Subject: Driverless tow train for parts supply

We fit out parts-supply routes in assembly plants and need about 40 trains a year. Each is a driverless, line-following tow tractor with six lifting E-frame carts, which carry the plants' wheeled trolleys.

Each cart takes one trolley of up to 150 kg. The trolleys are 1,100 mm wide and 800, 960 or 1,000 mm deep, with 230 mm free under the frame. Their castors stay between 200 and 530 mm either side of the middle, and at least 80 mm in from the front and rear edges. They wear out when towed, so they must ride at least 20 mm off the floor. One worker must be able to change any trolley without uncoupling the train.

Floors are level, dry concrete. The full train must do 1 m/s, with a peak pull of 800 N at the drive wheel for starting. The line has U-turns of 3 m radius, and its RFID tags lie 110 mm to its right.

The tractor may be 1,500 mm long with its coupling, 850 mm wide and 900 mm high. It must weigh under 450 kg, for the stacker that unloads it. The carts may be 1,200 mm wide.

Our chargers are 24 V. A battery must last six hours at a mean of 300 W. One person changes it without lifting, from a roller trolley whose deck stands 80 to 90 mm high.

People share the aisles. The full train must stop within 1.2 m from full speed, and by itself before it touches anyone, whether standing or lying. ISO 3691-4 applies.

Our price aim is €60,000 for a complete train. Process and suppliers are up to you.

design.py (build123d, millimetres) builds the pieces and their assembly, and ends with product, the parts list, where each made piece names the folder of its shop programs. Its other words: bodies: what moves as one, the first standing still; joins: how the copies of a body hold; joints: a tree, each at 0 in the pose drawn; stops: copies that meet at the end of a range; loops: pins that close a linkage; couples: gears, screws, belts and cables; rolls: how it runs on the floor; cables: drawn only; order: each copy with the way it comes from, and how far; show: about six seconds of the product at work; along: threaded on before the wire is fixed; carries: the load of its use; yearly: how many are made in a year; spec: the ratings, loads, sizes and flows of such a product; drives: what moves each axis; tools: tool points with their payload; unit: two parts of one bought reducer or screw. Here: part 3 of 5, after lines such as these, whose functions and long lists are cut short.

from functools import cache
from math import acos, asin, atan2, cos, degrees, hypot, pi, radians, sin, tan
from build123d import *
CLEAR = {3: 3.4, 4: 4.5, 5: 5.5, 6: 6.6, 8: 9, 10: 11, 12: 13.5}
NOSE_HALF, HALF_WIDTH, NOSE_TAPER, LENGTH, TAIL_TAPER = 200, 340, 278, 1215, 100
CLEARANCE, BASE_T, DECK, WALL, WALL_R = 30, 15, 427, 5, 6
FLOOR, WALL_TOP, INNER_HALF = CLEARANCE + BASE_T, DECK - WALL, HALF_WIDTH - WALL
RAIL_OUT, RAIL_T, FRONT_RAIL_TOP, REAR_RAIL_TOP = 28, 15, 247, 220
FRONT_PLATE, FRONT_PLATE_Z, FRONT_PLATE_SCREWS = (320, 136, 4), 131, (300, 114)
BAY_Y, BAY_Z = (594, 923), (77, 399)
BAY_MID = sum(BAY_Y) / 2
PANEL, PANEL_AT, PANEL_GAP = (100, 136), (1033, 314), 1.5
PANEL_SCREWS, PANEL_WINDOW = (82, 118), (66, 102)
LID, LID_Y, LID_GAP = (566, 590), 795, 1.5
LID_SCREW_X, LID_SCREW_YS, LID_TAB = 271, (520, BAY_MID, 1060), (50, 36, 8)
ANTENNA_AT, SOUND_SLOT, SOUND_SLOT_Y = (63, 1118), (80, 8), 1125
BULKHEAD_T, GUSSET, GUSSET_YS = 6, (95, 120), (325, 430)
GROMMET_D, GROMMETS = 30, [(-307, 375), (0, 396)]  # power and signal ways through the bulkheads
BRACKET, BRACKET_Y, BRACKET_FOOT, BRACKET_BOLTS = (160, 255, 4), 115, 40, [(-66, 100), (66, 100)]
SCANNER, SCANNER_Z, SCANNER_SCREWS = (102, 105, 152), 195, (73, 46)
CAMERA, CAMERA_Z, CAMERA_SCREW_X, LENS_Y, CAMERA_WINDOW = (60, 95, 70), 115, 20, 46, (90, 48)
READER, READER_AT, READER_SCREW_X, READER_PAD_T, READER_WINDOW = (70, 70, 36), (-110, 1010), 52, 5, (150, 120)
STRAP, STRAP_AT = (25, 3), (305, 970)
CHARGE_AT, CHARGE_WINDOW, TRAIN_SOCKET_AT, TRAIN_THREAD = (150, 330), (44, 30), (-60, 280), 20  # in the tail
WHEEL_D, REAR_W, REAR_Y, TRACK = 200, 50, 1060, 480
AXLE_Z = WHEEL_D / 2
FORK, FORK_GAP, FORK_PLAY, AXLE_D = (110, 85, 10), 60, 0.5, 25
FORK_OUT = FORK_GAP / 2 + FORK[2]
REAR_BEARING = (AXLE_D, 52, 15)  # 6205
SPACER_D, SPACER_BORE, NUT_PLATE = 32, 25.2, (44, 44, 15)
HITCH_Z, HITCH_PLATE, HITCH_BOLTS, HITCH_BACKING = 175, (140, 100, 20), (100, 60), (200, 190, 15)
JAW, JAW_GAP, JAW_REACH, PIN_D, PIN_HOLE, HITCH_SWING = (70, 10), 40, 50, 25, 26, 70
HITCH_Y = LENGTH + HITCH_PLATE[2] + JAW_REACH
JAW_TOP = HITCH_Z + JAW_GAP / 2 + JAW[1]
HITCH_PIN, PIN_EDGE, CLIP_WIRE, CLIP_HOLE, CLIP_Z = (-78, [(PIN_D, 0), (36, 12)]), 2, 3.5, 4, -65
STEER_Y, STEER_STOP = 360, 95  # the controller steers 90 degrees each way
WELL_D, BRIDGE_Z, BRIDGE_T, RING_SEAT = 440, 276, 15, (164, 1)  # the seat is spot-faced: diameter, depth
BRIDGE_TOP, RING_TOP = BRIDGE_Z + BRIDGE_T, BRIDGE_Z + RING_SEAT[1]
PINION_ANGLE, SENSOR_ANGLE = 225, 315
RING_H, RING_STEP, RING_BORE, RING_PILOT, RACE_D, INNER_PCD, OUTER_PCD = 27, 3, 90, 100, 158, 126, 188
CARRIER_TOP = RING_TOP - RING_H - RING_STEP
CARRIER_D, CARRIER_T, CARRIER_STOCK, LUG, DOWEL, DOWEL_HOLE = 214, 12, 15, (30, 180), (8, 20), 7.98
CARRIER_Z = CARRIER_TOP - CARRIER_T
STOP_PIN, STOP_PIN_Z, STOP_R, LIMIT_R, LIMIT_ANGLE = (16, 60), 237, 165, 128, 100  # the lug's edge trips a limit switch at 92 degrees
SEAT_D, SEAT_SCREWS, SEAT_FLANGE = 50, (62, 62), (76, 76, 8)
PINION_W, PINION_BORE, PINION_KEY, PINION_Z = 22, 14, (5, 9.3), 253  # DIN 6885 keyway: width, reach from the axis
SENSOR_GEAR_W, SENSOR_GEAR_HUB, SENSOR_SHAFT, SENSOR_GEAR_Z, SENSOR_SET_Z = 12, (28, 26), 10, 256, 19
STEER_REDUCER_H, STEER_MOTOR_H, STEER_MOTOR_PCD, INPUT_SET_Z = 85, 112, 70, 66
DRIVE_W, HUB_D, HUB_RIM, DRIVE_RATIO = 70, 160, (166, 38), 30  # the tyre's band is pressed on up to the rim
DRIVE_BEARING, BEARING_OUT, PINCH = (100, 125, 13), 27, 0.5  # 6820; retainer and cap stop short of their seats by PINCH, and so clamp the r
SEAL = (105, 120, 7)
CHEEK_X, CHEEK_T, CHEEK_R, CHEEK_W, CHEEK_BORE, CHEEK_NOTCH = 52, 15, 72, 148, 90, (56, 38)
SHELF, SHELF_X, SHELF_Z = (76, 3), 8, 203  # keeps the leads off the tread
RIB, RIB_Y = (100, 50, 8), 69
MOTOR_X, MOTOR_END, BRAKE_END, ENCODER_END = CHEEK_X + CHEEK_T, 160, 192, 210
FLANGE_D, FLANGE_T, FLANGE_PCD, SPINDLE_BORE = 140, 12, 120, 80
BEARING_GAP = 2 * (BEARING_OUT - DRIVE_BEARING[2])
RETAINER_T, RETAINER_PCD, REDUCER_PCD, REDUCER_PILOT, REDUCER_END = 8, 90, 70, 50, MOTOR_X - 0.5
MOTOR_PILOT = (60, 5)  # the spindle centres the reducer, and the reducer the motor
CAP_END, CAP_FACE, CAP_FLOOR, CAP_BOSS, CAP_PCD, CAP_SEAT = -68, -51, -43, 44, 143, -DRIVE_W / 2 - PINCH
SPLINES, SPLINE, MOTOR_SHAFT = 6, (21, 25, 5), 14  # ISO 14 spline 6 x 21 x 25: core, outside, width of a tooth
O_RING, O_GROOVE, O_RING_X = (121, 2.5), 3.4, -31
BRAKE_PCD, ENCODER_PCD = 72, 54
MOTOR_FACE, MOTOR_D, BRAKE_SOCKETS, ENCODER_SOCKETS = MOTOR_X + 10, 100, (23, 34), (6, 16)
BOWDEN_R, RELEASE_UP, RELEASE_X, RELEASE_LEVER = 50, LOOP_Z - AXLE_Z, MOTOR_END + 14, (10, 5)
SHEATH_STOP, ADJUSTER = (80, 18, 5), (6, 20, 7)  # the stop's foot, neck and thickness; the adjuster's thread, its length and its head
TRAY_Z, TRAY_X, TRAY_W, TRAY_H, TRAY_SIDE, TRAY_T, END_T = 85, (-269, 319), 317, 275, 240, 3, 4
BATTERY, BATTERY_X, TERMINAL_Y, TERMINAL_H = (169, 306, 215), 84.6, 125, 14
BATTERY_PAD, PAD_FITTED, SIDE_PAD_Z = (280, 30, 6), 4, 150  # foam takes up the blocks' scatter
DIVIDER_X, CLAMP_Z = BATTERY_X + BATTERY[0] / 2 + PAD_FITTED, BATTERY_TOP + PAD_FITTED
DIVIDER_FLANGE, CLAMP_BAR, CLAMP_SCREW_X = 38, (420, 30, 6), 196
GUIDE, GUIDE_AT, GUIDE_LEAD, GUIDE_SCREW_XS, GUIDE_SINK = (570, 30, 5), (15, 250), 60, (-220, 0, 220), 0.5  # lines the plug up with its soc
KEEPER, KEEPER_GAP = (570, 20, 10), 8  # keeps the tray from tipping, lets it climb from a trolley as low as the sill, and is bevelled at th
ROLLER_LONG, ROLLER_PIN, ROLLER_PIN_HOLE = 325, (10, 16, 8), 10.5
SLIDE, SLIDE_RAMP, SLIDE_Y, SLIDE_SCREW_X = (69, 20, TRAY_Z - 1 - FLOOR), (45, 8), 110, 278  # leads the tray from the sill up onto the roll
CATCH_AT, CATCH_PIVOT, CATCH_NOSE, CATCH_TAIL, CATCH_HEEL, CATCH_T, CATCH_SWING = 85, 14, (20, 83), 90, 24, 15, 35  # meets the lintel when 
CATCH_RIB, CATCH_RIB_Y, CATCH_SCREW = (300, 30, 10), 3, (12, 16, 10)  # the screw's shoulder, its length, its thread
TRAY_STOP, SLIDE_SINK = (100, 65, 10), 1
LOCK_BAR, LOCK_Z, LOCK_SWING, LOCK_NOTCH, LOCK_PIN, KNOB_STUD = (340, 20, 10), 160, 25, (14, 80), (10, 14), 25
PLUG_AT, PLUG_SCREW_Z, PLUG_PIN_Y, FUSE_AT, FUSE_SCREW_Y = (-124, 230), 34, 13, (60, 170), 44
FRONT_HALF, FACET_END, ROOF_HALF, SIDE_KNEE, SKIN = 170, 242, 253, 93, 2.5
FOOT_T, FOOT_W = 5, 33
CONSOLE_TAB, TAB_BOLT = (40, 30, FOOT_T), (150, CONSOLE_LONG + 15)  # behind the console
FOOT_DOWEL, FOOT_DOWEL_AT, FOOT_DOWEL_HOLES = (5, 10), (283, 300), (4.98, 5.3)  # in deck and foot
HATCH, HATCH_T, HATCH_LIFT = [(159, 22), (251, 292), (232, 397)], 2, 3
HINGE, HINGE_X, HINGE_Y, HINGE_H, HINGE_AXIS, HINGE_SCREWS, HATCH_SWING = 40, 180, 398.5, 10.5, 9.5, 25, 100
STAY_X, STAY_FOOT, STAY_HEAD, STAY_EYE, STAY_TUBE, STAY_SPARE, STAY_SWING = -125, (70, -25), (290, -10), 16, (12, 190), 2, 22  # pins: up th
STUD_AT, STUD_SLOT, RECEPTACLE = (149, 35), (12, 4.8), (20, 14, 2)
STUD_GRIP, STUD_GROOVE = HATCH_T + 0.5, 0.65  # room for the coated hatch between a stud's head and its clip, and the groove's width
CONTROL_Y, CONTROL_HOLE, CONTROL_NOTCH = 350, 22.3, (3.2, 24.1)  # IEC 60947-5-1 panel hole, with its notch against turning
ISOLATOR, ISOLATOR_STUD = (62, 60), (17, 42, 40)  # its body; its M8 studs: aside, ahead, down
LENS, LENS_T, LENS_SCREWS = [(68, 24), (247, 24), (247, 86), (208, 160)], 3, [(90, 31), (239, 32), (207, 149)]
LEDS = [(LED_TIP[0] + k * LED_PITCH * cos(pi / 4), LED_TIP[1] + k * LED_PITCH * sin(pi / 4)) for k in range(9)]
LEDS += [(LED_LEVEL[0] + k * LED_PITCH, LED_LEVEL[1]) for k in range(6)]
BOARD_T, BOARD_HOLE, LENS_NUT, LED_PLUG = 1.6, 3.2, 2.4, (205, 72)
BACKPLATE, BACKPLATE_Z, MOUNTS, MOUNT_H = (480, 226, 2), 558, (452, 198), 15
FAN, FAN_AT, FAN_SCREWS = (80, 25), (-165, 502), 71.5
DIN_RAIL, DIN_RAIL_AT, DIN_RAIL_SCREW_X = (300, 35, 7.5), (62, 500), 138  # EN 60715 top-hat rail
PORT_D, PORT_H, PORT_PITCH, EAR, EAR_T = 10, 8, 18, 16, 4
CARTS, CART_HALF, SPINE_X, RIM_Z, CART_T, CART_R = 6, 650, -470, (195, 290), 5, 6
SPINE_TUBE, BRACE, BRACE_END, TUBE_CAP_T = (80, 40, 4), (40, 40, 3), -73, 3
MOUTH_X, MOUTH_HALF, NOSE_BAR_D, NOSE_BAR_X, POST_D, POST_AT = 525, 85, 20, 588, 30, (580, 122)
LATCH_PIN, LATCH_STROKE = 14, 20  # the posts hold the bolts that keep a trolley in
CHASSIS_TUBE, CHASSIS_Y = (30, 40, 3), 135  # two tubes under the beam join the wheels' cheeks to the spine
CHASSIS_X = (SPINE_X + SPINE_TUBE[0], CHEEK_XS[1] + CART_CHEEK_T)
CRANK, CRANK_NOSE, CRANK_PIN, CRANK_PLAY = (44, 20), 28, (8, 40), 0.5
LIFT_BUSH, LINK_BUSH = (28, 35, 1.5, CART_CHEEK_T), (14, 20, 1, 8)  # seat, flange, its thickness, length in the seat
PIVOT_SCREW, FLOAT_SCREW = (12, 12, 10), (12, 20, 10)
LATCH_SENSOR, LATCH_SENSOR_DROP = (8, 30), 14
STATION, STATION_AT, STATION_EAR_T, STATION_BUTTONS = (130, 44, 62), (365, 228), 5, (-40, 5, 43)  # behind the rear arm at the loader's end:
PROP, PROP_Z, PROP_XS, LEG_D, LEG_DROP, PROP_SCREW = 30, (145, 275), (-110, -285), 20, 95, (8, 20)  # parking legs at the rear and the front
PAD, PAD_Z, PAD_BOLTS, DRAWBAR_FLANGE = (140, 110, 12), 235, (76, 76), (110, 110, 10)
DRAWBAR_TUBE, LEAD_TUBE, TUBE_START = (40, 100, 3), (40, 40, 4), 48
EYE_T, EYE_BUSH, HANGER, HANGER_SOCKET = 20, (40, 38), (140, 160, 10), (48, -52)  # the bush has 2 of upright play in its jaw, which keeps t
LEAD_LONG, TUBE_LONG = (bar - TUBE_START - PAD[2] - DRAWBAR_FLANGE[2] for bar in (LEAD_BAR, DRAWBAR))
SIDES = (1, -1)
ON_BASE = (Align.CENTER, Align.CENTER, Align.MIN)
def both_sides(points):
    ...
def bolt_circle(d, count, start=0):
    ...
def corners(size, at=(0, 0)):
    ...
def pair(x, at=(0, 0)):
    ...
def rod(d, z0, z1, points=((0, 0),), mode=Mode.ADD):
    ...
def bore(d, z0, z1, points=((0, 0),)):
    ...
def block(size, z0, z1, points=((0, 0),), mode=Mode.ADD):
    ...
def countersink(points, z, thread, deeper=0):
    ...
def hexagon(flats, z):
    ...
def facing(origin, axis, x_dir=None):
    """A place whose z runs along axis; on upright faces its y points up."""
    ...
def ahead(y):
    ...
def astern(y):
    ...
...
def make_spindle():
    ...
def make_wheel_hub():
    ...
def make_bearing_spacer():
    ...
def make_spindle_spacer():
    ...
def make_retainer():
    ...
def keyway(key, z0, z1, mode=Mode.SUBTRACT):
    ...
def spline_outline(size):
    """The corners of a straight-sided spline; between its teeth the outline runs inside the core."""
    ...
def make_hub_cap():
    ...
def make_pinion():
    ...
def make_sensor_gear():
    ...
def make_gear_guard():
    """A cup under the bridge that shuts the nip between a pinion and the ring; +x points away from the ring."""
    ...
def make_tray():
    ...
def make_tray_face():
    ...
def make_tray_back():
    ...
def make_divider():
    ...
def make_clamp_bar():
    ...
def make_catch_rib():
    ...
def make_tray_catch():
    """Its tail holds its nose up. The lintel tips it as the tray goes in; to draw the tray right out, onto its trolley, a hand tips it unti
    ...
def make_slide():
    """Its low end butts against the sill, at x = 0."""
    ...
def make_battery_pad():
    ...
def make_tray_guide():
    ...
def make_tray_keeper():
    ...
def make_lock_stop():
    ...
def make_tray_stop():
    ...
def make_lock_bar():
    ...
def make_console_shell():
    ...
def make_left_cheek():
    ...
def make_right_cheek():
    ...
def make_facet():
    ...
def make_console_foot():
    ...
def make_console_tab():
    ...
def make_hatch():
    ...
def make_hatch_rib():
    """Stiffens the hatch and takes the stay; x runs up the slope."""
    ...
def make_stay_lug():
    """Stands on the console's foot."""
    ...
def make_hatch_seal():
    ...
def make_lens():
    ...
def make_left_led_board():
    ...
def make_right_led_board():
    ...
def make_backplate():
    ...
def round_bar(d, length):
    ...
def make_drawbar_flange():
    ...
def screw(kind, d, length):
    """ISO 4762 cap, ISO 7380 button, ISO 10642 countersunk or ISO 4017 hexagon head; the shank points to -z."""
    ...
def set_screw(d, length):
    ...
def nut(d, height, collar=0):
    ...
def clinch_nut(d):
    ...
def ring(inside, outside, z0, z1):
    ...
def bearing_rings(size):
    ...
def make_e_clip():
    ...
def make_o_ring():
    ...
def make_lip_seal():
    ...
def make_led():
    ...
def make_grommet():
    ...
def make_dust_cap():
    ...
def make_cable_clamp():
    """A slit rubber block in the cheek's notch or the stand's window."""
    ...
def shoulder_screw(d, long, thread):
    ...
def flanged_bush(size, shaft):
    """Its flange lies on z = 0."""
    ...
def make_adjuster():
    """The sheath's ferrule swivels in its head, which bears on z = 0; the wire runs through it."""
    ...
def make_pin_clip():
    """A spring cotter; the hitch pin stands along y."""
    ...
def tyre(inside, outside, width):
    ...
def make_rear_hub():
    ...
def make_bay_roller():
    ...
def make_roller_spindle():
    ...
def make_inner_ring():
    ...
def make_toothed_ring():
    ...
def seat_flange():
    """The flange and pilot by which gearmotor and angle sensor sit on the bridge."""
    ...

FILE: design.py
def make_steering_reducer():
    with BuildPart() as case:
        add(seat_flange())
        rod(60, 0, STEER_REDUCER_H - 12)
        with Locations(Rot(0, 0, 45)):
            add(Pos(0, 0, STEER_REDUCER_H - 12) * flat_plate((60, 60, 12), 4))
        bore(46, 6, STEER_REDUCER_H - 6)
        bore(20.4, -8, 6)
        bore(50, STEER_REDUCER_H - 6, STEER_REDUCER_H)
        bore(5, STEER_REDUCER_H - 12, STEER_REDUCER_H, bolt_circle(STEER_MOTOR_PCD, 4))
        with Locations(INPUT_SET):
            bore(8, 0, 30)  # way for the key to the input's set screw
    return case.part


def make_steering_output():
    foot = PINION_Z - BRIDGE_TOP
    with BuildPart() as shaft:
        rod(45, 6.5, 50)  # planet carrier
        bore(12.4, 30, 50)
        rod(20, foot + PINION_W, 6.5)
        rod(PINION_BORE - 0.02, foot + 0.5, foot + PINION_W)
        keyway((PINION_KEY[0] - 0.02, PINION_KEY[1] - 0.3), foot + 3, foot + PINION_W - 2, Mode.ADD)
        bore(5, foot, foot + 14)
    return shaft.part


def make_steering_input():
    with BuildPart() as hub:
        rod(12, 30.5, 50.5)  # sun
        rod(30, 50.5, STEER_REDUCER_H - 7)
        bore(MOTOR_SHAFT + 0.02, 55, STEER_REDUCER_H)
        with Locations(INPUT_SET):
            bore(5, 0, 15)
    return hub.part


def make_steering_stator():
    with BuildPart() as case:
        add(Rot(0, 0, 45) * flat_plate((60, 60, 8), 4))
        rod(49.96, -3, 0)
        rod(58, 8, STEER_MOTOR_H - 20)
        rod(50, STEER_MOTOR_H - 20, STEER_MOTOR_H)  # encoder
        rod(PORT_D + 2, STEER_MOTOR_H, STEER_MOTOR_H + PORT_H, pair(12))
        bore(31, 10, STEER_MOTOR_H - 26)
        bore(MOTOR_SHAFT + 0.4, -3, STEER_MOTOR_H - 8)
        bore(CLEAR[5], 0, 8, bolt_circle(STEER_MOTOR_PCD, 4))
    return case.part


def make_steering_rotor():
    with BuildPart() as rotor:
        rod(MOTOR_SHAFT, -28, STEER_MOTOR_H - 9)
        rod(30, 10.5, STEER_MOTOR_H - 26.5)
    return rotor.part


def make_angle_sensor():
    with BuildPart() as case:
        add(seat_flange())
        rod(58, 0, 48)
        rod(PORT_D + 2, 48, 48 + PORT_H, pair(12))
        bore(SENSOR_SHAFT + 0.2, -8, 30)
        bore(31, 12, 16)
    return case.part


def make_sensor_shaft():
    foot = SENSOR_GEAR_Z - BRIDGE_TOP
    with BuildPart() as shaft:
        rod(SENSOR_SHAFT - 0.02, foot + 2, 29)
        rod(30, 12.3, 15.7)
        block((2, SENSOR_SHAFT), foot, -10, [(SENSOR_SHAFT / 2, 0)], Mode.SUBTRACT)
    return shaft.part


def make_drive_reducer():
    recess = REDUCER_END - MOTOR_PILOT[1]
    with BuildPart() as case:
        rod(SPINDLE_BORE - 0.03, -BEARING_OUT, REDUCER_END)
        rod(REDUCER_PILOT - 0.04, -BEARING_OUT - 4, -BEARING_OUT)
        bore(62, -12, recess - 4)
        bore(MOTOR_PILOT[0], recess, REDUCER_END)
        bore(SPLINE[1] + 0.4, -BEARING_OUT - 4, REDUCER_END)
        bore(6, -BEARING_OUT, -BEARING_OUT + 13, bolt_circle(REDUCER_PCD, 4, 45))
    return case.part


def make_drive_output():
    run_out = CAP_FLOOR + 4
    with BuildPart() as shaft:
        with BuildSketch(Plane.XY.offset(CAP_END)):
            Polygon(*spline_outline(SPLINE), align=None)
            Circle(SPLINE[0] / 2)
        extrude(amount=run_out - CAP_END)
        rod(SPLINE[1], run_out, -11.5)
        rod(61, -11.5, 30)  # planet carrier
        bore(16.4, 5, 30)
    return shaft.part


def make_drive_input():
    with BuildPart() as hub:
        rod(16, 5.5, 30.5)  # sun
        rod(40, 30.5, REDUCER_END - MOTOR_PILOT[1] - 4.5)
        bore(MOTOR_SHAFT + 0.02, 35, REDUCER_END)
        keyway(PINION_KEY, 35, REDUCER_END)
    return hub.part


def make_drive_stator():
    with BuildPart() as case:
        add(lathe_piece(MOTOR_X - MOTOR_PILOT[1], [(MOTOR_PILOT[0] - 0.03, MOTOR_X), (MOTOR_PILOT[0] + 4, MOTOR_X + 2)]))
        rod(FLANGE_D, MOTOR_X, MOTOR_FACE)
        rod(MOTOR_D, MOTOR_FACE, MOTOR_END)
        block((46, 24), 102, 142, [(0, 52)])  # terminal box
        bore(56, MOTOR_X + 14, MOTOR_END - 12)
        bore(MOTOR_SHAFT + 0.4, MOTOR_X - MOTOR_PILOT[1], MOTOR_END)
        bore(CLEAR[8], MOTOR_X, MOTOR_FACE, MOTOR_BOLTS)
        bore(4, MOTOR_END - 11, MOTOR_END, bolt_circle(BRAKE_PCD, 3, 30))
    return case.part


def make_drive_rotor():
    with BuildPart() as rotor:
        rod(MOTOR_SHAFT, 35, ENCODER_END - 5)
        keyway((PINION_KEY[0] - 0.02, PINION_KEY[1] - 0.3), 38, 56, Mode.ADD)
        rod(55, MOTOR_X + 14.5, MOTOR_END - 12.5)
    return rotor.part


def make_brake():
    with BuildPart() as case:
        rod(84, MOTOR_END, BRAKE_END)
        block((12, 24), MOTOR_END + 14, MOTOR_END + 26, [(x, 34) for x in BRAKE_SOCKETS])  # for the armature's switch and the coil
        block((RELEASE_LEVER[0], RELEASE_UP + 8), RELEASE_X, RELEASE_X + RELEASE_LEVER[1], [(0, RELEASE_UP / 2 + 4)])  # release lever
        bore(61, MOTOR_END + 3, MOTOR_END + 10)
        bore(MOTOR_SHAFT + 1, MOTOR_END, BRAKE_END)
        bore(CLEAR[4], MOTOR_END, BRAKE_END, bolt_circle(BRAKE_PCD, 3, 30))
        bore(3, BRAKE_END - 8, BRAKE_END, pair(ENCODER_PCD / 2))
    return case.part


def make_encoder():
    with BuildPart() as case:
        rod(44, BRAKE_END, ENCODER_END)
        block((ENCODER_PCD + 8, 10), BRAKE_END, BRAKE_END + 3)
        block((11, 18), BRAKE_END + 4, BRAKE_END + 14, [(x, 20) for x in ENCODER_SOCKETS])
        bore(31, BRAKE_END + 6, BRAKE_END + 10)
        bore(MOTOR_SHAFT + 1, BRAKE_END, ENCODER_END - 3)
        bore(CLEAR[3], BRAKE_END, BRAKE_END + 3, pair(ENCODER_PCD / 2))
    return case.part


# ======== Bought electrics and fittings

def electric_unit(unit):
    _, (w, h, depth), _, screws = UNITS[unit]
    with BuildPart() as case:
        add(flat_plate((w, h, depth), 3))
        rod(PORT_D, depth, depth + PORT_H, unit_ports(unit))
        if screws:
            add(flat_plate((w + 2 * EAR, h, EAR_T), 3, unit_holes(unit), CLEAR[4 if unit in ("Controller", "Charge socket") else 5]))
        else:
            block((w - 6, DIN_RAIL[1] + 3), -3, 0)  # clip
            block((w, DIN_RAIL[1] + 0.1), -1.05, 0, mode=Mode.SUBTRACT)
            block((w, DIN_RAIL[1] - 1.2), -3, 0, mode=Mode.SUBTRACT)
    return case.part


def make_charge_socket():
    with BuildPart() as socket:
        add(electric_unit("Charge socket"))
        block((36, 16), 0, 25, mode=Mode.SUBTRACT)
    return socket.part


def make_din_rail():
    long, wide, high = DIN_RAIL
    with BuildPart() as rail:
        block((long, wide), high - 1, high)
        block((long, 27), 0, high)
        block((long, 25), 1, high, mode=Mode.SUBTRACT)
        bore(CLEAR[4], 0, 1, pair(DIN_RAIL_SCREW_X))
    return rail.part


def make_rubber_mount():
    with BuildPart() as mount:
        rod(20, 0, MOUNT_H)
        bore(5, 0, 6.5)
        bore(5, MOUNT_H - 6.5, MOUNT_H)
    return mount.part


def make_fan():
    with BuildPart() as fan:
        add(flat_plate((FAN[0], FAN[0], FAN[1]), 4))
        bore(FAN[0] - 4, 0, FAN[1])
        rod(32, 2, FAN[1] - 2)
        with PolarLocations(0, 7), Locations(Pos(FAN[0] / 4 + 6, 0, FAN[1] / 2) * Rot(35, 0, 0)):
            Box(FAN[0] / 3, 14, 1.2)
        bore(4, 0, 12, corners((FAN_SCREWS, FAN_SCREWS)))
    return fan.part


def make_scanner():
    """Its back lies on y = 0, and the scan plane is 116 above its foot."""
    w, deep, h = SCANNER
    eye = (0, w / 2 - deep)
    with BuildPart() as scanner:
        block((w, deep - w / 2), 0, h, [(0, eye[1] / 2)])
        rod(w, 0, h, [eye])
        with Locations((*eye, 96)):
            Cylinder(w / 2 + 8, 40, align=ON_BASE, mode=Mode.SUBTRACT)
            Cone(36, 47, 40, align=ON_BASE)
        block((30, 6), 52, 92, [(0, 3 - deep)], Mode.SUBTRACT)
        rod(PORT_D + 2, h, h + PORT_H, pair(30, (0, -16)))
        with Locations(Plane.XZ.location):
            bore(5, 0, 9, [(x, z - SCANNER_Z) for x, z in SCANNER_POINTS])
    return scanner.part


def make_scanner_display():
    with BuildPart() as display:
        block((28, 8), 54, 90, [(0, 2 - SCANNER[1])])
    return display.part


def make_camera():
    w, deep, h = CAMERA
    lens = [(0, LENS_Y - BRACKET_Y)]
    with BuildPart() as camera:
        block((w, deep), -h / 2, h / 2, [(0, -deep / 2)])
        rod(44, FLOOR + 6 - CAMERA_Z, -h / 2, lens)  # shroud with ring light
        bore(40, FLOOR + 6 - CAMERA_Z, -h / 2, lens)
        with Locations(Plane.XZ.location):
            bore(5, 0, 9, pair(CAMERA_SCREW_X))
            rod(PORT_D + 2, -6, 0, [(0, 20)])
    return camera.part


def make_tag_reader():
    with BuildPart() as reader:
        add(flat_plate(READER, 6))
        add(flat_plate((2 * READER_SCREW_X + EAR, 20, EAR_T), 3, pair(READER_SCREW_X), CLEAR[5]))
        rod(PORT_D + 2, READER[2], READER[2] + PORT_H)
    return reader.part


def make_strap():
    """Screwed under the base at z = 0; its tail drags on the floor."""
    w, t = STRAP
    with BuildPart() as strap:
        with BuildSketch(Plane.YZ):
            Polygon((-12, 0), (-12, -t), (12, -t), (9 + CLEARANCE, -CLEARANCE), (13 + CLEARANCE, -CLEARANCE), (13, 0), align=None)
        extrude(amount=w / 2, both=True)
        bore(CLEAR[5], -t, 0)
    return strap.part


def make_train_socket():
    """With the next cart's plug in it."""
    with BuildPart() as socket:
        rod(TRAIN_THREAD, -12, 0)
        extrude(hexagon(25, 0), 6)
        rod(24, 6, 28)
        rod(16, 28, 40)
    return socket.part


def make_antenna():
    with BuildPart() as antenna:
        with BuildSketch(Plane.XZ):
            Polygon((0, -16), (6, -16), (6, 0), (13, 0), (13, 18), (7, 32), (0, 32), align=None)
        revolve(axis=Axis.Z)
    return antenna.part


def make_battery():
    with BuildPart() as battery:
        add(flat_plate(BATTERY, 6))
        rod(18, BATTERY[2], BATTERY[2] + TERMINAL_H, [(0, side * TERMINAL_Y) for side in SIDES])  # M8 terminals under their boots
    return battery.part


def make_fuse_holder():
    with BuildPart() as holder:
        add(flat_plate((2 * FUSE_SCREW_Y + 14, 36, EAR_T), 4, pair(FUSE_SCREW_Y), CLEAR[4]))
        block((72, 32), EAR_T, 22)
        with Locations(facing((0, 16, 13), (0, 1, 0), (1, 0, 0))):
            rod(14, 0, PORT_H, pair(25))
    return holder.part


def make_battery_plug():
    """The live half: its contacts lie deep in bores that no finger enters."""
    with BuildPart() as plug:
        add(flat_plate((46, 2 * PLUG_SCREW_Z + 14, EAR_T), 4, [(0, side * PLUG_SCREW_Z) for side in SIDES], CLEAR[4]))
        block((46, 36), EAR_T, 24)
        with Locations(*[(x, y, 24) for x, y in pair(PLUG_PIN_Y)]):
            CounterSinkHole(5.1, 8, 20, 90)
        rod(12, -END_T - PORT_H, 0, pair(PLUG_PIN_Y))
    return plug.part


def make_battery_socket():
    middle = BAY_MID + PLUG_AT[0] - BAY_Y[0]
    with BuildPart() as socket:
        add(flat_plate((30, 2 * PLUG_SCREW_Z + 14, EAR_T), 4, [(0, side * PLUG_SCREW_Z) for side in SIDES], CLEAR[5]))
        block((30, 40), EAR_T, middle + 30)
        with Locations(facing((0, 0, middle), (-1, 0, 0), (0, 0, 1))):
            rod(10, 15, 33, pair(PLUG_PIN_Y))  # dead once the tray is out; they float 2 each way
        with Locations(facing((0, 20, middle), (0, 1, 0), (1, 0, 0))):
            rod(PORT_D, 0, PORT_H, [(0, 0), (-10, -22)])
        rod(PORT_D, middle + 30, middle + 30 + PORT_H)
    return socket.part


def make_star_knob():
    with BuildPart() as knob:
        rod(10, -KNOB_STUD, 0)
        rod(26, 0, 20)
        with BuildSketch(Plane.XY.offset(10)):
            with PolarLocations(25, 5, start_angle=-90):
                SlotOverall(60, 11)
        extrude(amount=9)
    return knob.part


def control_head(outline, wing=None):
    """The front of a 22 mm panel control, with its threaded barrel."""
    with BuildPart() as head:
        with BuildSketch(Plane.XZ):
            Polygon((0, -12), (11, -12), (11, 0), *outline, (0, outline[-1][1]), align=None)
        revolve(axis=Axis.Z)
        if wing:
            add(Pos(0, 0, outline[1][1]) * flat_plate(wing, 2))
            block((CONTROL_NOTCH[0] - 0.3, 3), 0.2 - SKIN, 0, [(0, CONTROL_HOLE / 2)])  # lies in the hole's notch
    return head.part


def make_rotary_head():
    return control_head([(27, 0), (27, 2), (25, 4), (12, 4), (11, 11)], (9, 30, 21))


def make_key_head():
    return control_head([(14, 0), (14, 7), (12, 9)], (20, 12, 15))


def make_stop_collar():
    return control_head([(19, 0), (19, 4), (18, 5), (18, 22)])


def make_stop_cap():
    with BuildPart() as cap:
        with BuildSketch(Plane.XZ):
            Polygon((0, 22), (17, 22), (17, 29), (21, 31), (21, 36), (15, 39), (0, 40), align=None)
        revolve(axis=Axis.Z)
    return cap.part


def make_lamp_head():
    return control_head([(13, 0), (13, 5), (12, 6), (12, 22), (8, 27)])


def make_start_bezel():
    return control_head([(28, 0), (28, 3), (25, 5), (17, 5), (16, 11)])


def make_start_cap():
    return lathe_piece(11, [(26, 15)], edge=1)


def make_release_head():
    return control_head([(14, 0), (14, 8), (5, 8), (5, 18), (17, 22), (17, 30), (12, 33)])


def make_pendant_head():
    return control_head([(15, 0), (15, 4), (13, 4), (13, 16)])


def make_isolator_body():
    d, deep = ISOLATOR
    aside, reach, down = ISOLATOR_STUD
    with BuildPart() as body:
        rod(30, -14, 0)
        rod(d, -deep, -14)
        bore(22, -12, 0)
        with Locations(ahead(0)):
            rod(18, 0, reach, pair(aside, (0, -down)))  # the studs under their boots
    return body.part


def make_contact_block():
    """Nut and contact block of a panel control; its terminals face -y."""
    with BuildPart() as contacts:
        rod(30, -14, 0)
        block((40, 32), -46, -14)
        bore(22, -12, 0)
        with Locations(ahead(-16)):
            rod(PORT_D, 0, 6, pair(10, (0, -37)))
    return contacts.part


def hinge_half(way, floor):
    """One leaf's plate, beside the hinge's axis at y = 0."""
    with BuildPart() as leaf:
        block((HINGE, HINGE / 2 - 5), floor, HINGE_H, [(0, way * (HINGE / 4 + 2.5))])
        fillet(leaf.edges().filter_by(Axis.Z).group_by(Axis.Y)[-(way > 0)], 4)
        countersink(pair(HINGE_SCREWS / 2, (0, way * HINGE_SCREWS / 2)), HINGE_H, 4)
    return leaf.part


def make_hinge_base():
    with BuildPart() as base:
        add(hinge_half(1, 0))
        with BuildSketch(Plane.YZ.offset(7), Plane.YZ.offset(-HINGE / 2)):
            with Locations((0, HINGE_AXIS)):
                Circle(4.5)
                Polygon((1, 1), (7, 1), (7, -HINGE_AXIS), (1, -HINGE_AXIS), align=None)
        extrude(amount=HINGE / 2 - 7)
        with Locations(abeam(0)):
            rod(4, -7, 7, [(0, HINGE_AXIS)])
    return base.part


def make_hinge_leaf():
    floor = HATCH_LIFT + HATCH_T
    with BuildPart() as leaf:
        add(hinge_half(-1, floor))
        block((13.8, 5), floor, HINGE_H, [(0, -2.5)])
        with Locations(abeam(0)):
            rod(9, -6.9, 6.9, [(0, HINGE_AXIS)])
            bore(4.04, -7, 7, [(0, HINGE_AXIS)])
    return leaf.part


def stay_eye(z):
    with Locations(abeam(0)):
        rod(12, 0.2 - STAY_EYE / 2, STAY_EYE / 2 - 0.2, [(0, z)])
        bore(6.1, -STAY_EYE / 2, STAY_EYE / 2, [(0, z)])


STAY_PISTON = STAY_TUBE[1] - 5 - STAY_STROKE


def make_stay_tube():
    d, long = STAY_TUBE
    with BuildPart() as tube:
        rod(8, 4, 10)
        rod(d, 10, long)
        stay_eye(0)
        bore(9, STAY_PISTON - 8 - STAY_SPARE, long - 5)
        bore(6.1, long - 5, long)
    return tube.part


def make_stay_rod():
    with BuildPart() as ram:
        rod(8.9, STAY_PISTON - 8, STAY_PISTON)
        rod(6, STAY_PISTON, STAY_SHUT - 4)
        stay_eye(STAY_SHUT)
    return ram.part


def make_latch_case():
    """Hangs under the beam's top."""
    with BuildPart() as case:
        rod(POST_D, -22, 0)
        rod(22, -42, -22)
        bore(LATCH_PIN + 0.1, -30, 0)
        bore(8.1, -42, -30)
        with Locations(IN_LATCH):
            bore(LATCH_SENSOR[0], -3, POST_D / 2)
    return case.part


def make_latch_bolt():
    """Drawn down and resting; a turn of its knob lets it spring up behind the trolley."""
    with BuildPart() as bolt:
        rod(POST_D, -48 - LATCH_STROKE, -22 - LATCH_STROKE)
        bore(22.4, -43 - LATCH_STROKE, 0)
        rod(8, -43 - LATCH_STROKE, -30)
        rod(LATCH_PIN, -30, CART_T)
        chamfer(bolt.edges().sort_by(Axis.Z)[-1], 1)
    return bolt.part


def make_station():
    """Its back lies on z = 0 and its buttons face up."""
    stop, *lift = STATION_BUTTONS
    with BuildPart() as case:
        add(flat_plate(STATION, 3))
        add(flat_plate((STATION[0] + 2 * EAR, STATION[1], STATION_EAR_T), 3, STATION_SCREWS, CLEAR[5]))
        with Locations(STATION_TOP):
            rod(30, 0, 12, [(stop, 0)])
            rod(28, 0, 10, [(x, 0) for x in lift])
        with Locations(STATION_PORT):
            rod(PORT_D + 2, 0, PORT_H)
    return case.part


def make_station_cap():
    return lathe_piece(12, [(40, 24)], edge=3)


def make_prop_case():
    with BuildPart() as case:
        block((PROP, PROP), *PROP_Z)
        with Locations(PROP_CLAMP):
            rod(2 * PROP_SCREW[0], 0, PROP / 2 + 8)
            bore(PROP_SCREW[0], 0, PROP / 2 + 8)
        bore(LEG_D + 4.2, PROP_Z[1] - 13 - LEG_DROP, PROP_Z[1] - 5)
        bore(LEG_D + 0.2, PROP_Z[0], PROP_Z[1] - 5)
    return case.part


def make_prop_leg():
    """Drawn up for the journey; it is let down to the floor before a cart is uncoupled."""
    with BuildPart() as leg:
        rod(LEG_D + 8, LEG_DROP, LEG_DROP + 10)
        rod(LEG_D, LEG_DROP, PROP_Z[1] - 5)
        rod(LEG_D + 4, PROP_Z[1] - 13, PROP_Z[1] - 5)
    return leg.part


def make_prop_screw():
    """Its tip lies at z = 0."""
    d, long = PROP_SCREW
    with BuildPart() as part:
        rod(d, 0, long)
        rod(2 * d, long, long + 8)
        block((40, 4), long + 2, long + 18)
    return part.part


CROSS_PIN_Z = -HATCH_T - HATCH_LIFT - SKIN - RECEPTACLE[2] - 1.05


def make_receptacle():
    """The cross pin rides up the ramps beside its slot and draws the hatch onto the seal."""
    with BuildPart() as plate:
        add(flat_plate(RECEPTACLE, 2))
        with BuildSketch(Plane.YZ):
            Polygon(*both_sides([(STUD_SLOT[1] / 2, 0), (STUD_SLOT[1] / 2, 0.3), (4.7, RECEPTACLE[2])]), align=None)
        extrude(amount=STUD_SLOT[0] / 2, both=True, mode=Mode.SUBTRACT)
    return plate.part


def make_stud():
    with BuildPart() as stud:
        rod(10, 0, 2.5)
        rod(4, CROSS_PIN_Z - 3, -STUD_GRIP - STUD_GROOVE)
        rod(3.2, -STUD_GRIP - STUD_GROOVE, -STUD_GRIP)
        rod(4, -STUD_GRIP, 0)
        block((10, 1.4), 1.2, 2.5, mode=Mode.SUBTRACT)
        with Locations(ahead(0)):
            bore(2, -3, 3, [(0, CROSS_PIN_Z)])
    return stud.part


# ======== Assembly

# piece: standard, thread, length. Every screw that has no lock nut is set with medium threadlocker.
SCREWS = {
    "Plate screw": ("ISO7380", 5, 10), "Panel screw": ("ISO10642", 4, 10), "Lid screw": ("ISO10642", 5, 12), "Hitch bolt": ("ISO4762", 12, 40),
    "Bracket screw": ("ISO4762", 8, 16), "Sensor screw": ("ISO4762", 5, 10), "Reader screw": ("ISO4762", 5, 20), "Unit screw": ("ISO4762", 5, 10),
    "Strap screw": ("ISO7380", 5, 10), "Slide screw": ("ISO10642", 6, 50), "Clamp screw": ("ISO4762", 6, 16), "Tray screw": ("ISO7380", 4, 8),
    "Ring bolt": ("ISO4762", 10, 30), "Carrier bolt": ("ISO4762", 8, 25), "Seat screw": ("ISO4762", 6, 20), "Servo screw": ("ISO4762", 5, 16),
    "Pinion screw": ("ISO4762", 5, 12), "Motor bolt": ("ISO4762", 8, 35), "Retainer screw": ("ISO4762", 5, 16), "Reducer screw": ("ISO4762", 6, 16),
    "Cap screw": ("ISO4762", 6, 25), "Brake screw": ("ISO4762", 4, 40), "Encoder screw": ("ISO4762", 3, 8), "Console bolt": ("ISO4017", 5, 10),
    "Hinge screw": ("ISO10642", 4, 16), "Leaf screw": ("ISO10642", 4, 10), "Lens screw": ("ISO7380", 3, 10), "Mount screw": ("ISO7380", 5, 8),
    "Fan screw": ("ISO7380", 4, 12), "Rail screw": ("ISO7380", 4, 6), "Backplate screw": ("ISO7380", 4, 10), "Board screw": ("ISO7380", 3, 6),
    "Drawbar bolt": ("ISO4017", 10, 20), "Axle bolt": ("ISO4017", 12, 90), "Stop plate screw": ("ISO10642", 5, 10),
    "Guard screw": ("ISO4762", 5, 12), "Guide screw": ("ISO10642", 4, 10), "Socket screw": ("ISO7380", 4, 8), "Roller screw": ("ISO7380", 8, 16), "Sheath bolt": ("ISO4762", 8, 40),
    "Torque screw": ("ISO4762", 10, 30), "Station screw": ("ISO4762", 5, 10),
}


def screws(name, places):
    shape = screw(*SCREWS[name])
    return [place * shape for place in places]


def each(places, shape):
    return [place * shape for place in places]


def on_carts(*places, carts=CART_PLACES):
    return [cart * place for cart in carts for place in places]


if __name__ == "__main__":
    jaw, pin, clip, contacts, flange = make_jaw(), make_hitch_pin(), make_pin_clip(), make_contact_block(), make_drawbar_flange()
    rear_inner, rear_outer = bearing_rings(REAR_BEARING)
    drive_inner, drive_outer = bearing_rings(DRIVE_BEARING)
    rear_seats = [wheel * Pos(0, 0, z) for wheel in REAR_WHEELS for z in (-REAR_W / 2, REAR_W / 2 - REAR_BEARING[2])]
    drive_seats = [DRIVE * Pos(0, 0, z) for z in (-BEARING_OUT, BEARING_GAP / 2)]
    jaw_levels = [HITCH_Z - JAW_GAP / 2 - JAW[1], HITCH_Z + JAW_GAP / 2]
    lens_holes = [ON_FACET[side] * Pos(side * x, y) for side in SIDES for x, y in LENS_SCREWS]
    behind = {name: place * Pos(0, 0, -SKIN) for name, place in CONTROLS.items()}
    led_level = -SKIN - LENS_NUT
    pinion, sensor_gear = GEARMOTOR * in_mesh(PINION_ANGLE), SENSOR * in_mesh(SENSOR_ANGLE)
    pad, eye_top = ahead(-CART_HALF) * Pos(0, PAD_Z), HITCH_Z + EYE_T / 2
    spine_tube_at, brace_z = (SPINE_X + SPINE_TUBE[0] / 2, RIM_Z[0] - SPINE_TUBE[1] / 2), RIM_Z[0] + CART_T + CART_R + BRACE[1] / 2
    braces = [abeam(SPINE_X) * Pos(side * (CART_HALF + BRACE[0] / 2), brace_z) for side in SIDES]
    lead_tube, drawbar_tube = (astern(-CART_HALF - PAD[2] - DRAWBAR_FLANGE[2] - long) * Pos(0, eye_top + section[1] / 2) for section, long in ((LEAD_TUBE, LEAD_LONG), (DRAWBAR_TUBE, TUBE_LONG)))
    eyes, bushes = ([place * Pos(0, 0, z) for place in PIN_PLACES[:-1]] for z in (eye_top - EYE_T, HITCH_Z - JAW_GAP / 2))
    cart_wheels, lifts, cranks = on_carts(*CART_WHEELS), on_carts(LIFT), on_carts(*CRANKS[0], *CRANKS[1])
    chassis_tubes = [abeam(CHASSIS_X[0]) * Pos(side * CHASSIS_Y, RIM_Z[0] - CHASSIS_TUBE[1] / 2) for side in SIDES]
    crank_pin, across = round_bar(*CRANK_PIN), abeam(-CRANK_PIN[1] / 2)
    link_bush, thin_nut, lock_nut = flanged_bush(LINK_BUSH, PIVOT_SCREW[0]), nut(12, 6), nut(12, 10.8, 3.6)
    assembly = Compound(children=[
        Pos(0, 0, CLEARANCE) * make_base_plate(),  # Base plate-1
        Location() * make_nose_wall(),  # Nose wall-1
        Location() * make_brow(),  # Brow-1
        Location() * make_tail_wall(),  # Tail wall-1
        Pos(0, 0, WALL_TOP) * make_top_plate(),  # Top plate-1
        ahead(BAY_Y[0]) * make_front_bulkhead(),  # Front bulkhead-1
        ahead(BAY_Y[1] + BULKHEAD_T) * make_rear_bulkhead(),  # Rear bulkhead-1
        STEER * Pos(0, 0, BRIDGE_Z) * make_drive_bridge(),  # Drive bridge-1
        STAND * make_cable_stand(),  # Cable stand-1
        *each([ahead(y) * Pos(side * INNER_HALF, BRIDGE_Z) * flipped(side, BULKHEAD_T) for side in SIDES for y in GUSSET_YS], make_gusset()),  # Gusset
        *each([Pos(0, 0, FRONT_RAIL_TOP - RAIL_T) * flipped(side, RAIL_T) for side in SIDES], make_front_rail()),  # Front rail
        *each([Pos(0, 0, REAR_RAIL_TOP - RAIL_T) * flipped(side, RAIL_T) for side in SIDES], make_rear_rail()),  # Rear rail
        *each([wheel * Pos(0, 0, -FORK_OUT) for wheel in REAR_WHEELS], make_outer_fork_cheek()),  # Outer fork cheek
        *each([wheel * Pos(0, 0, FORK_GAP / 2) for wheel in REAR_WHEELS], make_inner_fork_cheek()),  # Inner fork cheek
        *each([wheel * Pos(0, 0, -FORK_OUT - NUT_PLATE[2]) for wheel in REAR_WHEELS], make_axle_nut()),  # Axle nut

        *each([Pos(GUIDE_AT[0], y + side * KEEPER[1] / 2, TRAY_Z + TRAY_H + KEEPER_GAP) for y, side in zip(BAY_Y, SIDES)], make_tray_keeper()),  # Tray keeper
        ahead(LENGTH - WALL) * Pos(0, FLOOR) * make_hitch_backing(),  # Hitch backing-1
        abeam(TRAY_X[0] - END_T, -1) * Pos(-BAY_MID, FLOOR + TRAY_STOP[1] / 2) * make_tray_stop(),  # Tray stop-1
        abeam(INNER_HALF - WALL) * Pos(*PANEL_AT) * make_panel_frame(),  # Panel frame-1
        *each([Pos(x, y, WALL_TOP - LID_TAB[2]) * Rot(0, 0, 180 * (x < 0)) for x, y in LID_SCREWS], make_lid_tab()),  # Lid tab
        Pos(0, LID_Y, WALL_TOP) * make_deck_lid(),  # Deck lid-1
        *screws("Lid screw", spread(Location(), LID_SCREWS, DECK)),  # Lid screw
        ahead(0) * Pos(0, FRONT_PLATE_Z) * make_front_plate(),  # Front plate-1
        *screws("Plate screw", spread(ahead(0), corners(FRONT_PLATE_SCREWS, (0, FRONT_PLATE_Z)), FRONT_PLATE[2])),  # Plate screw
        abeam(INNER_HALF) * Pos(*PANEL_AT) * make_service_panel(),  # Service panel-1
        *screws("Panel screw", spread(abeam(HALF_WIDTH), corners(PANEL_SCREWS, PANEL_AT))),  # Panel screw
        # rear wheels
        *each(REAR_WHEELS, make_rear_hub()),  # Rear hub
        *each(REAR_WHEELS, tyre(170, WHEEL_D, REAR_W)),  # Rear tyre
        *each(rear_seats, rear_inner),  # Rear bearing inner
        *each(rear_seats, rear_outer),  # Rear bearing outer
        *each([wheel * Pos(0, 0, REAR_BEARING[2] - REAR_W / 2) for wheel in REAR_WHEELS], make_inner_spacer()),  # Inner spacer
        *each([wheel * Pos(0, 0, -FORK_GAP / 2) for wheel in REAR_WHEELS], make_outer_spacer()),  # Outer spacer
        *each(REAR_WHEELS, make_rear_axle()),  # Rear axle
        # hitch
        astern(LENGTH) * Pos(0, HITCH_Z) * make_hitch_plate(),  # Hitch plate-1
        *each([Pos(0, HITCH_Y, z) for z in jaw_levels], jaw),  # Hitch jaw
        *screws("Hitch bolt", spread(astern(LENGTH), corners(HITCH_BOLTS, (0, HITCH_Z)), HITCH_PLATE[2])),  # Hitch bolt
        *each([place * Pos(0, 0, JAW_TOP) for place in PIN_PLACES], pin),  # Hitch pin
        *each([place * facing((0, 0, JAW_TOP + CLIP_Z), (1, 0, 0), (0, 1, 0)) for place in PIN_PLACES], clip),  # Pin clip
        # steering
        STEER * Pos(0, 0, RING_TOP) * make_inner_ring(),  # Slewing inner ring-1
        STEER * Pos(0, 0, CARRIER_TOP) * make_toothed_ring(),  # Slewing toothed ring-1
        *screws("Ring bolt", spread(STEER, bolt_circle(INNER_PCD, 6), BRIDGE_TOP)),  # Ring bolt
        *each(spread(STEER, STOP_POINTS, STOP_PIN_Z), make_stop_pin()),  # Stop pin
        *each(spread(STEER, LIMIT_POINTS, CARRIER_TOP + 2), round_bar(12, 65)),  # Limit switch
        *each(spread(STEER, LIMIT_POINTS, BRIDGE_TOP) + [Pos(*ANTENNA_AT, WALL_TOP) * OVER], thin_nut),  # Thin nut
        GEARMOTOR * make_steering_reducer(),  # Steering reducer-1
        pinion * make_steering_output(),  # Steering reducer output-1
        GEARMOTOR * make_steering_input(),  # Steering reducer input-1
        GEARMOTOR * INPUT_SET * Pos(0, 0, MOTOR_SHAFT / 2 + 8) * set_screw(5, 8),  # Input set screw-1
        STEER_MOTOR * make_steering_stator(),  # Steering stator-1
        STEER_MOTOR * make_steering_rotor(),  # Steering rotor-1
        *screws("Servo screw", spread(STEER_MOTOR, bolt_circle(STEER_MOTOR_PCD, 4), 8)),  # Servo screw
        pinion * Pos(0, 0, PINION_Z - BRIDGE_TOP) * make_pinion(),  # Pinion-1
        GEARMOTOR * Pos(0, 0, PINION_Z - BRIDGE_TOP) * ring(5.5, 18, -2, 0),  # Pinion washer-1
        *screws("Pinion screw", [GEARMOTOR * Pos(0, 0, PINION_Z - BRIDGE_TOP - 2) * OVER]),  # Pinion screw
        SENSOR * make_angle_sensor(),  # Angle sensor-1
        sensor_gear * make_sensor_shaft(),  # Angle sensor shaft-1
        sensor_gear * Pos(0, 0, SENSOR_GEAR_Z - BRIDGE_TOP) * make_sensor_gear(),  # Sensor gear-1
        sensor_gear * facing((SENSOR_GEAR_HUB[0] / 2, 0, SENSOR_GEAR_Z - BRIDGE_TOP + SENSOR_SET_Z), (1, 0, 0)) * set_screw(4, 10),  # Gear set screw-1
        *each([STEER * guard * Pos(0, 0, BRIDGE_Z) for guard in GUARDS], make_gear_guard()),  # Gear guard
        *screws("Guard screw", [place * OVER for place in spread(STEER, GUARD_POINTS, BRIDGE_Z - EAR_T)]),  # Guard screw
        *screws("Seat screw", [place for seat in (GEARMOTOR, SENSOR) for place in spread(seat, corners(SEAT_SCREWS), SEAT_FLANGE[2])]),  # Seat screw
        # wheel carrier and drive
        STEER * Pos(0, 0, CARRIER_Z) * make_carrier_plate(),  # Carrier plate-1
        DRIVE * Pos(0, 0, CHEEK_X) * make_carrier_cheek(),  # Carrier cheek-1
        *each([ahead(STEER_Y + side * RIB_Y + RIB[2] / 2) * Pos(CHEEK_X, CARRIER_Z) for side in SIDES], make_carrier_rib()),  # Carrier rib
        STEER * Pos(SHELF_X, 0, SHELF_Z) * make_cable_shelf(),  # Cable shelf-1
        *each(spread(STEER, pair(OUTER_PCD / 2), CARRIER_TOP - DOWEL[1] / 2), round_bar(*DOWEL)),  # Carrier dowel
        *screws("Carrier bolt", [place * OVER for place in spread(STEER, bolt_circle(OUTER_PCD, 6, 30), CARRIER_Z)]),  # Carrier bolt
        DRIVE * make_spindle(),  # Spindle-1
        *each(drive_seats, drive_inner),  # Drive bearing inner
        *each(drive_seats, drive_outer),  # Drive bearing outer
        DRIVE * Pos(0, 0, -BEARING_GAP / 2) * make_bearing_spacer(),  # Bearing spacer-1
        DRIVE * Pos(0, 0, -BEARING_GAP / 2) * make_spindle_spacer(),  # Spindle spacer-1
        DRIVE * make_wheel_hub(),  # Wheel hub-1
        DRIVE * tyre(HUB_D, WHEEL_D, DRIVE_W),  # Drive tyre-1
        DRIVE * Pos(0, 0, DRIVE_W / 2 - SEAL[2]) * make_lip_seal(),  # Lip seal-1
        DRIVE * Pos(0, 0, -BEARING_OUT - RETAINER_T) * make_retainer(),  # Retainer-1
        *screws("Retainer screw", [place * OVER for place in spread(DRIVE, bolt_circle(RETAINER_PCD, 6), -BEARING_OUT - RETAINER_T)]),  # Retainer screw
        *screws("Reducer screw", [place * OVER for place in spread(DRIVE, bolt_circle(REDUCER_PCD, 4, 45), -BEARING_OUT - RETAINER_T)]),  # Reducer screw
        DRIVE * make_drive_reducer(),  # Drive reducer-1
        DRIVE * make_drive_output(),  # Drive reducer output-1
        DRIVE * make_drive_input(),  # Drive reducer input-1
        DRIVE * make_hub_cap(),  # Hub cap-1
        DRIVE * Pos(0, 0, O_RING_X) * make_o_ring(),  # Cap O-ring-1
        *screws("Cap screw", [place * OVER for place in spread(DRIVE, bolt_circle(CAP_PCD, 6, 30), CAP_FACE)]),  # Cap screw
        DRIVE * make_dust_cap(),  # Dust cap-1
        *each([DRIVE * Pos(0, CARRIER_Z - AXLE_Z, CHEEK_X), STAND], make_cable_clamp()),  # Cable clamp
        DRIVE * make_drive_stator(),  # Drive stator-1
        DRIVE * make_drive_rotor(),  # Drive rotor-1
        *screws("Motor bolt", spread(DRIVE, MOTOR_BOLTS[2:], MOTOR_FACE)),  # Motor bolt
        DRIVE * Pos(0, 0, MOTOR_FACE) * make_sheath_stop(),  # Sheath stop-1
        *screws("Sheath bolt", spread(DRIVE, MOTOR_BOLTS[:2], MOTOR_FACE + SHEATH_STOP[2])),  # Sheath bolt
        ON_SHEATH_STOP * make_adjuster(),  # Bowden adjuster-1
        ON_SHEATH_STOP * Pos(0, 0, SHEATH_STOP[2]) * nut(ADJUSTER[0], 3),  # Adjuster nut-1
        DRIVE * make_brake(),  # Brake-1
        DRIVE * ring(MOTOR_SHAFT, 60, MOTOR_END + 3.3, MOTOR_END + 9.7),  # Brake disc-1
        *screws("Brake screw", spread(DRIVE, bolt_circle(BRAKE_PCD, 3, 30), BRAKE_END)),  # Brake screw
        DRIVE * make_encoder(),  # Encoder-1
        DRIVE * ring(MOTOR_SHAFT, 30, BRAKE_END + 6.5, BRAKE_END + 9.5),  # Encoder disc-1
        *screws("Encoder screw", spread(DRIVE, pair(ENCODER_PCD / 2), BRAKE_END + 3)),  # Encoder screw
        # sensors and power electrics
        Pos(0, BRACKET_Y, FLOOR) * make_sensor_bracket(),  # Sensor bracket-1
        *screws("Bracket screw", spread(Location(), BRACKET_BOLTS, FLOOR + BRACKET[2])),  # Bracket screw
        Pos(0, BRACKET_Y, SCANNER_Z) * make_scanner(),  # Scanner-1
        Pos(0, BRACKET_Y, SCANNER_Z) * make_scanner_display(),  # Scanner display-1
        Pos(0, BRACKET_Y, CAMERA_Z) * make_camera(),  # Guide camera-1
        *screws("Sensor screw", spread(astern(BRACKET_Y), SCANNER_POINTS + CAMERA_POINTS, BRACKET[2])),  # Sensor screw
        Pos(*READER_AT, FLOOR) * make_reader_pad(),  # Reader pad-1
        Pos(*READER_AT, FLOOR + READER_PAD_T) * make_tag_reader(),  # Tag reader-1
        *screws("Reader screw", spread(Location(), pair(READER_SCREW_X, READER_AT), FLOOR + READER_PAD_T + EAR_T)),  # Reader screw
        *each(spread(Location(), STRAP_SCREWS, CLEARANCE), make_strap()),  # Static strap
        *screws("Strap screw", [place * OVER for place in spread(Location(), STRAP_SCREWS, CLEARANCE - STRAP[1])]),  # Strap screw
        *each([place for y in (BAY_Y[0], BAY_Y[1] + BULKHEAD_T) for place in spread(ahead(y), GROMMETS)], make_grommet()),  # Grommet
        UNITS["Traction drive"][0] * electric_unit("Traction drive"),  # Traction drive-1
        UNITS["Steering drive"][0] * electric_unit("Steering drive"),  # Steering drive-1
        *each([UNITS[unit][0] for unit in FRONT_UNITS[2:]], electric_unit("First contactor")),  # Contactor
        UNITS["Beeper"][0] * electric_unit("Beeper"),  # Beeper-1
        UNITS["Charge socket"][0] * make_charge_socket(),  # Charge socket-1
        *screws("Socket screw", unit_screws("Charge socket")),  # Socket screw
        SOCKET * make_battery_socket(),  # Battery socket-1
        *screws("Unit screw", unit_screws(*FRONT_UNITS, *REAR_UNITS) + spread(SOCKET, [(0, side * PLUG_SCREW_Z) for side in SIDES], EAR_T)),  # Unit screw
        Pos(*ANTENNA_AT, DECK) * make_antenna(),  # Antenna-1
        *each(TRAIN_SOCKETS, make_train_socket()),  # Train socket
        # battery
        *each(ROLLERS, make_bay_roller()),  # Bay roller
        *each(ROLLERS, make_roller_spindle()),  # Roller spindle
        *screws("Roller screw", spread(FRONT_BULKHEAD, ROLLER_POINTS)),  # Roller screw
        *each([roller * OVER * Pos(0, 0, ROLLER_LONG / 2 + ROLLER_PIN[1]) for roller in ROLLERS], shoulder_screw(*ROLLER_PIN)),  # Roller pin
        *each([Pos(INNER_HALF, y, FLOOR) for _, y in SLIDE_SCREWS], make_slide()),  # Slide
        *screws("Slide screw", spread(Location(), SLIDE_SCREWS, FLOOR + SLIDE[2] - SLIDE_SINK)),  # Slide screw
        *each(BAY_WALLS, make_tray_guide()),  # Tray guide
        *screws("Guide screw", [wall * Pos(x, 0, GUIDE[2] - GUIDE_SINK) for wall in BAY_WALLS for x in GUIDE_SCREW_XS]),  # Guide screw
        TRAY * make_tray(),  # Tray-1
        TRAY * abeam(TRAY_X[1]) * make_tray_face(),  # Tray face-1
        TRAY_BACK * make_tray_back(),  # Tray back-1
        *each([TRAY * Rot(0, 0, -90 * side) * Pos(0, DIVIDER_X, TRAY_T) for side in SIDES], make_divider()),  # Divider
        *each([place * OVER for place in spread(TRAY, pair(CLAMP_SCREW_X), CLAMP_Z - TRAY_T)], clinch_nut(6)),  # Divider nut
        *each(spread(TRAY, pair(BATTERY_X), TRAY_T), make_battery()),  # Battery
        TRAY * Pos(0, 0, CLAMP_Z) * make_clamp_bar(),  # Clamp bar-1
        ON_CLAMP * ahead(CATCH_RIB_Y + CATCH_RIB[2]) * make_catch_rib(),  # Catch rib-1
        CATCH * Pos(0, 0, (CATCH_SCREW[1] - CATCH_T) / 2) * make_tray_catch(),  # Tray catch-1
        CATCH * Pos(0, 0, CATCH_SCREW[1]) * shoulder_screw(*CATCH_SCREW),  # Catch screw-1
        *each([TRAY * abeam(side * DIVIDER_X, -side) * Pos(0, SIDE_PAD_Z) for side in SIDES] + [TRAY * Pos(0, 0, CLAMP_Z) * OVER], make_battery_pad()),  # Battery pad
        *screws("Clamp screw", spread(ON_CLAMP, pair(CLAMP_SCREW_X))),  # Clamp screw
        TRAY_BACK * Pos(*FUSE_AT, END_T) * make_fuse_holder(),  # Main fuse-1
        TRAY_BACK * Pos(*PLUG_AT) * OVER * make_battery_plug(),  # Battery plug-1
        *screws("Tray screw", spread(TRAY_BACK, pair(FUSE_SCREW_Y, FUSE_AT), END_T + EAR_T) + [place * OVER for place in spread(TRAY_BACK, PLUG_POINTS, -EAR_T)]),  # Tray screw
        LOCK * Pos(0, 0, -END_T) * OVER * nut(10, 8),  # Weld nut-1
        LOCK * Pos(*LOCK_STOP, -END_T) * make_lock_stop(),  # Lock stop-1
        LOCK * make_lock_bar(),  # Lock bar-1
        LOCK * Pos(0, 0, LOCK_BAR[2]) * make_star_knob(),  # Star knob-1
        # console
        CONSOLE * make_console_shell(),  # Console shell-1
        CONSOLE * make_left_cheek(),  # Left cheek-1
        CONSOLE * make_right_cheek(),  # Right cheek-1
        *each([ON_FACET[side] * Pos(0, 0, -SKIN) * flipped(side, SKIN) for side in SIDES], make_facet()),  # Facet
        CONSOLE * make_console_foot(),  # Console foot-1
        *each(spread(CONSOLE, both_sides([TAB_BOLT])), make_console_tab()),  # Console tab
        *each(spread(CONSOLE, FOOT_DOWELS, -WALL), round_bar(*FOOT_DOWEL)),  # Foot dowel
        *screws("Console bolt", spread(CONSOLE, CONSOLE_BOLTS, FOOT_T)),  # Console bolt
        ON_SLOPE * make_hatch_seal(),  # Hatch seal-1
        ON_SLOPE * Pos(0, 0, HATCH_LIFT) * make_hatch(),  # Hatch-1
        ON_SLOPE * abeam(STAY_PLATE_X) * make_hatch_rib(),  # Hatch rib-1
        CONSOLE * abeam(STAY_PLATE_X) * make_stay_lug(),  # Stay lug-1
        STAY * make_stay_tube(),  # Stay tube-1
        STAY * make_stay_rod(),  # Stay rod-1
        *each(spread(ON_SLOPE * abeam(STAY_X + STAY_EYE / 2), [STAY_FOOT, STAY_HEAD]), shoulder_screw(6, STAY_EYE, 5)),  # Stay screw
        *each(HINGES, make_hinge_base()),  # Hinge base
        *each(HINGES, make_hinge_leaf()),  # Hinge leaf
        *screws("Hinge screw", spread(ON_SLOPE, FIXED_SCREWS, HINGE_H)),  # Hinge screw
        *screws("Leaf screw", spread(ON_SLOPE, LEAF_SCREWS, HINGE_H)),  # Leaf screw
        *each([place * OVER for place in spread(ON_SLOPE, FIXED_SCREWS, -SKIN) + spread(ON_SLOPE, LEAF_SCREWS, HATCH_LIFT)], clinch_nut(4)),  # Hinge nut
        *each([place * OVER for place in spread(ON_SLOPE, STUDS, -SKIN)], make_receptacle()),  # Stud receptacle
        *each(spread(ON_HATCH, STUDS), make_stud()),  # Hatch stud
        *each(spread(ON_HATCH, STUDS, 0.02 - STUD_GRIP - STUD_GROOVE), make_e_clip()),  # Stud clip
        *each([place * ahead(5) for place in spread(ON_HATCH, STUDS, CROSS_PIN_Z)], round_bar(2, 10)),  # Cross pin
        *each([ON_FACET[side] * flipped(side, LENS_T) for side in SIDES], make_lens()),  # Lens
        ON_FACET[1] * Pos(0, 0, led_level - BOARD_T) * make_left_led_board(),  # Left LED board-1
        ON_FACET[-1] * Pos(0, 0, led_level - BOARD_T) * make_right_led_board(),  # Right LED board-1
        *each([ON_FACET[side] * Pos(side * x, y, led_level) for side in SIDES for x, y in LEDS], make_led()),  # LED
        *screws("Lens screw", [place * Pos(0, 0, LENS_T) for place in lens_holes]),  # Lens screw
        *each([place * Pos(0, 0, led_level) for place in lens_holes], ring(3, 5.5, 0, LENS_NUT)),  # Lens nut
        CONTROLS["Isolator"] * make_rotary_head(),  # Isolator-1
        CONTROLS["Mode switch"] * make_rotary_head(),  # Mode switch-1
        CONTROLS["Key switch"] * make_key_head(),  # Key switch-1
        CONTROLS["Stop button"] * make_stop_collar(),  # Stop button-1
        CONTROLS["Stop button"] * make_stop_cap(),  # Stop button cap-1
        CONTROLS["Lamp"] * make_lamp_head(),  # Lamp-1
        CONTROLS["Start button"] * make_start_bezel(),  # Start button-1
        CONTROLS["Start button"] * make_start_cap(),  # Start button cap-1
        CONTROLS["Brake release"] * make_release_head(),  # Brake release-1
        CONTROLS["Pendant socket"] * make_pendant_head(),  # Pendant socket-1
        behind["Isolator"] * make_isolator_body(),  # Isolator contacts-1
        behind["Mode switch"] * contacts,  # Mode switch contacts-1
        behind["Key switch"] * contacts,  # Key switch contacts-1
        behind["Stop button"] * contacts,  # Stop button contacts-1
        behind["Lamp"] * contacts,  # Lamp contacts-1
        behind["Start button"] * contacts,  # Start button contacts-1
        behind["Brake release"] * contacts,  # Brake release contacts-1
        behind["Pendant socket"] * contacts,  # Pendant socket contacts-1
        ahead(CONSOLE_BACK - SKIN) * Pos(*FAN_AT) * make_fan(),  # Fan-1
        *screws("Fan screw", [place * OVER for place in spread(ahead(CONSOLE_BACK), FAN_POINTS)]),  # Fan screw
        ON_BACKPLATE * Pos(0, BACKPLATE_Z, -BACKPLATE[2]) * make_backplate(),  # Backplate-1
        *each(spread(ahead(CONSOLE_BACK - SKIN), MOUNT_POINTS), make_rubber_mount()),  # Rubber mount
        *screws("Mount screw", spread(ON_BACKPLATE, MOUNT_POINTS) + spread(astern(CONSOLE_BACK), MOUNT_POINTS)),  # Mount screw
        *each([place * OVER for place in spread(ON_BACKPLATE, unit_taps("Controller") + pair(DIN_RAIL_SCREW_X, DIN_RAIL_AT), -BACKPLATE[2])], clinch_nut(4)),  # Backplate nut
        *screws("Backplate screw", unit_screws("Controller")),  # Backplate screw
        *screws("Rail screw", spread(ON_BACKPLATE, pair(DIN_RAIL_SCREW_X, DIN_RAIL_AT), 1)),  # Rail screw
        UNITS["Controller"][0] * electric_unit("Controller"),  # Controller-1
        ON_BACKPLATE * Pos(*DIN_RAIL_AT) * make_din_rail(),  # DIN rail-1
        UNITS["Terminal strip"][0] * electric_unit("Terminal strip"),  # Terminal strip-1
        UNITS["Fuse block"][0] * electric_unit("Fuse block"),  # Fuse block-1
        UNITS["Converter"][0] * electric_unit("Converter"),  # Converter-1
        UNITS["Radio"][0] * electric_unit("Radio"),  # Radio-1
        UNITS["Safety relay"][0] * electric_unit("Safety relay"),  # Safety relay-1
        UNITS["Precharge relay"][0] * electric_unit("Precharge relay"),  # Precharge relay-1
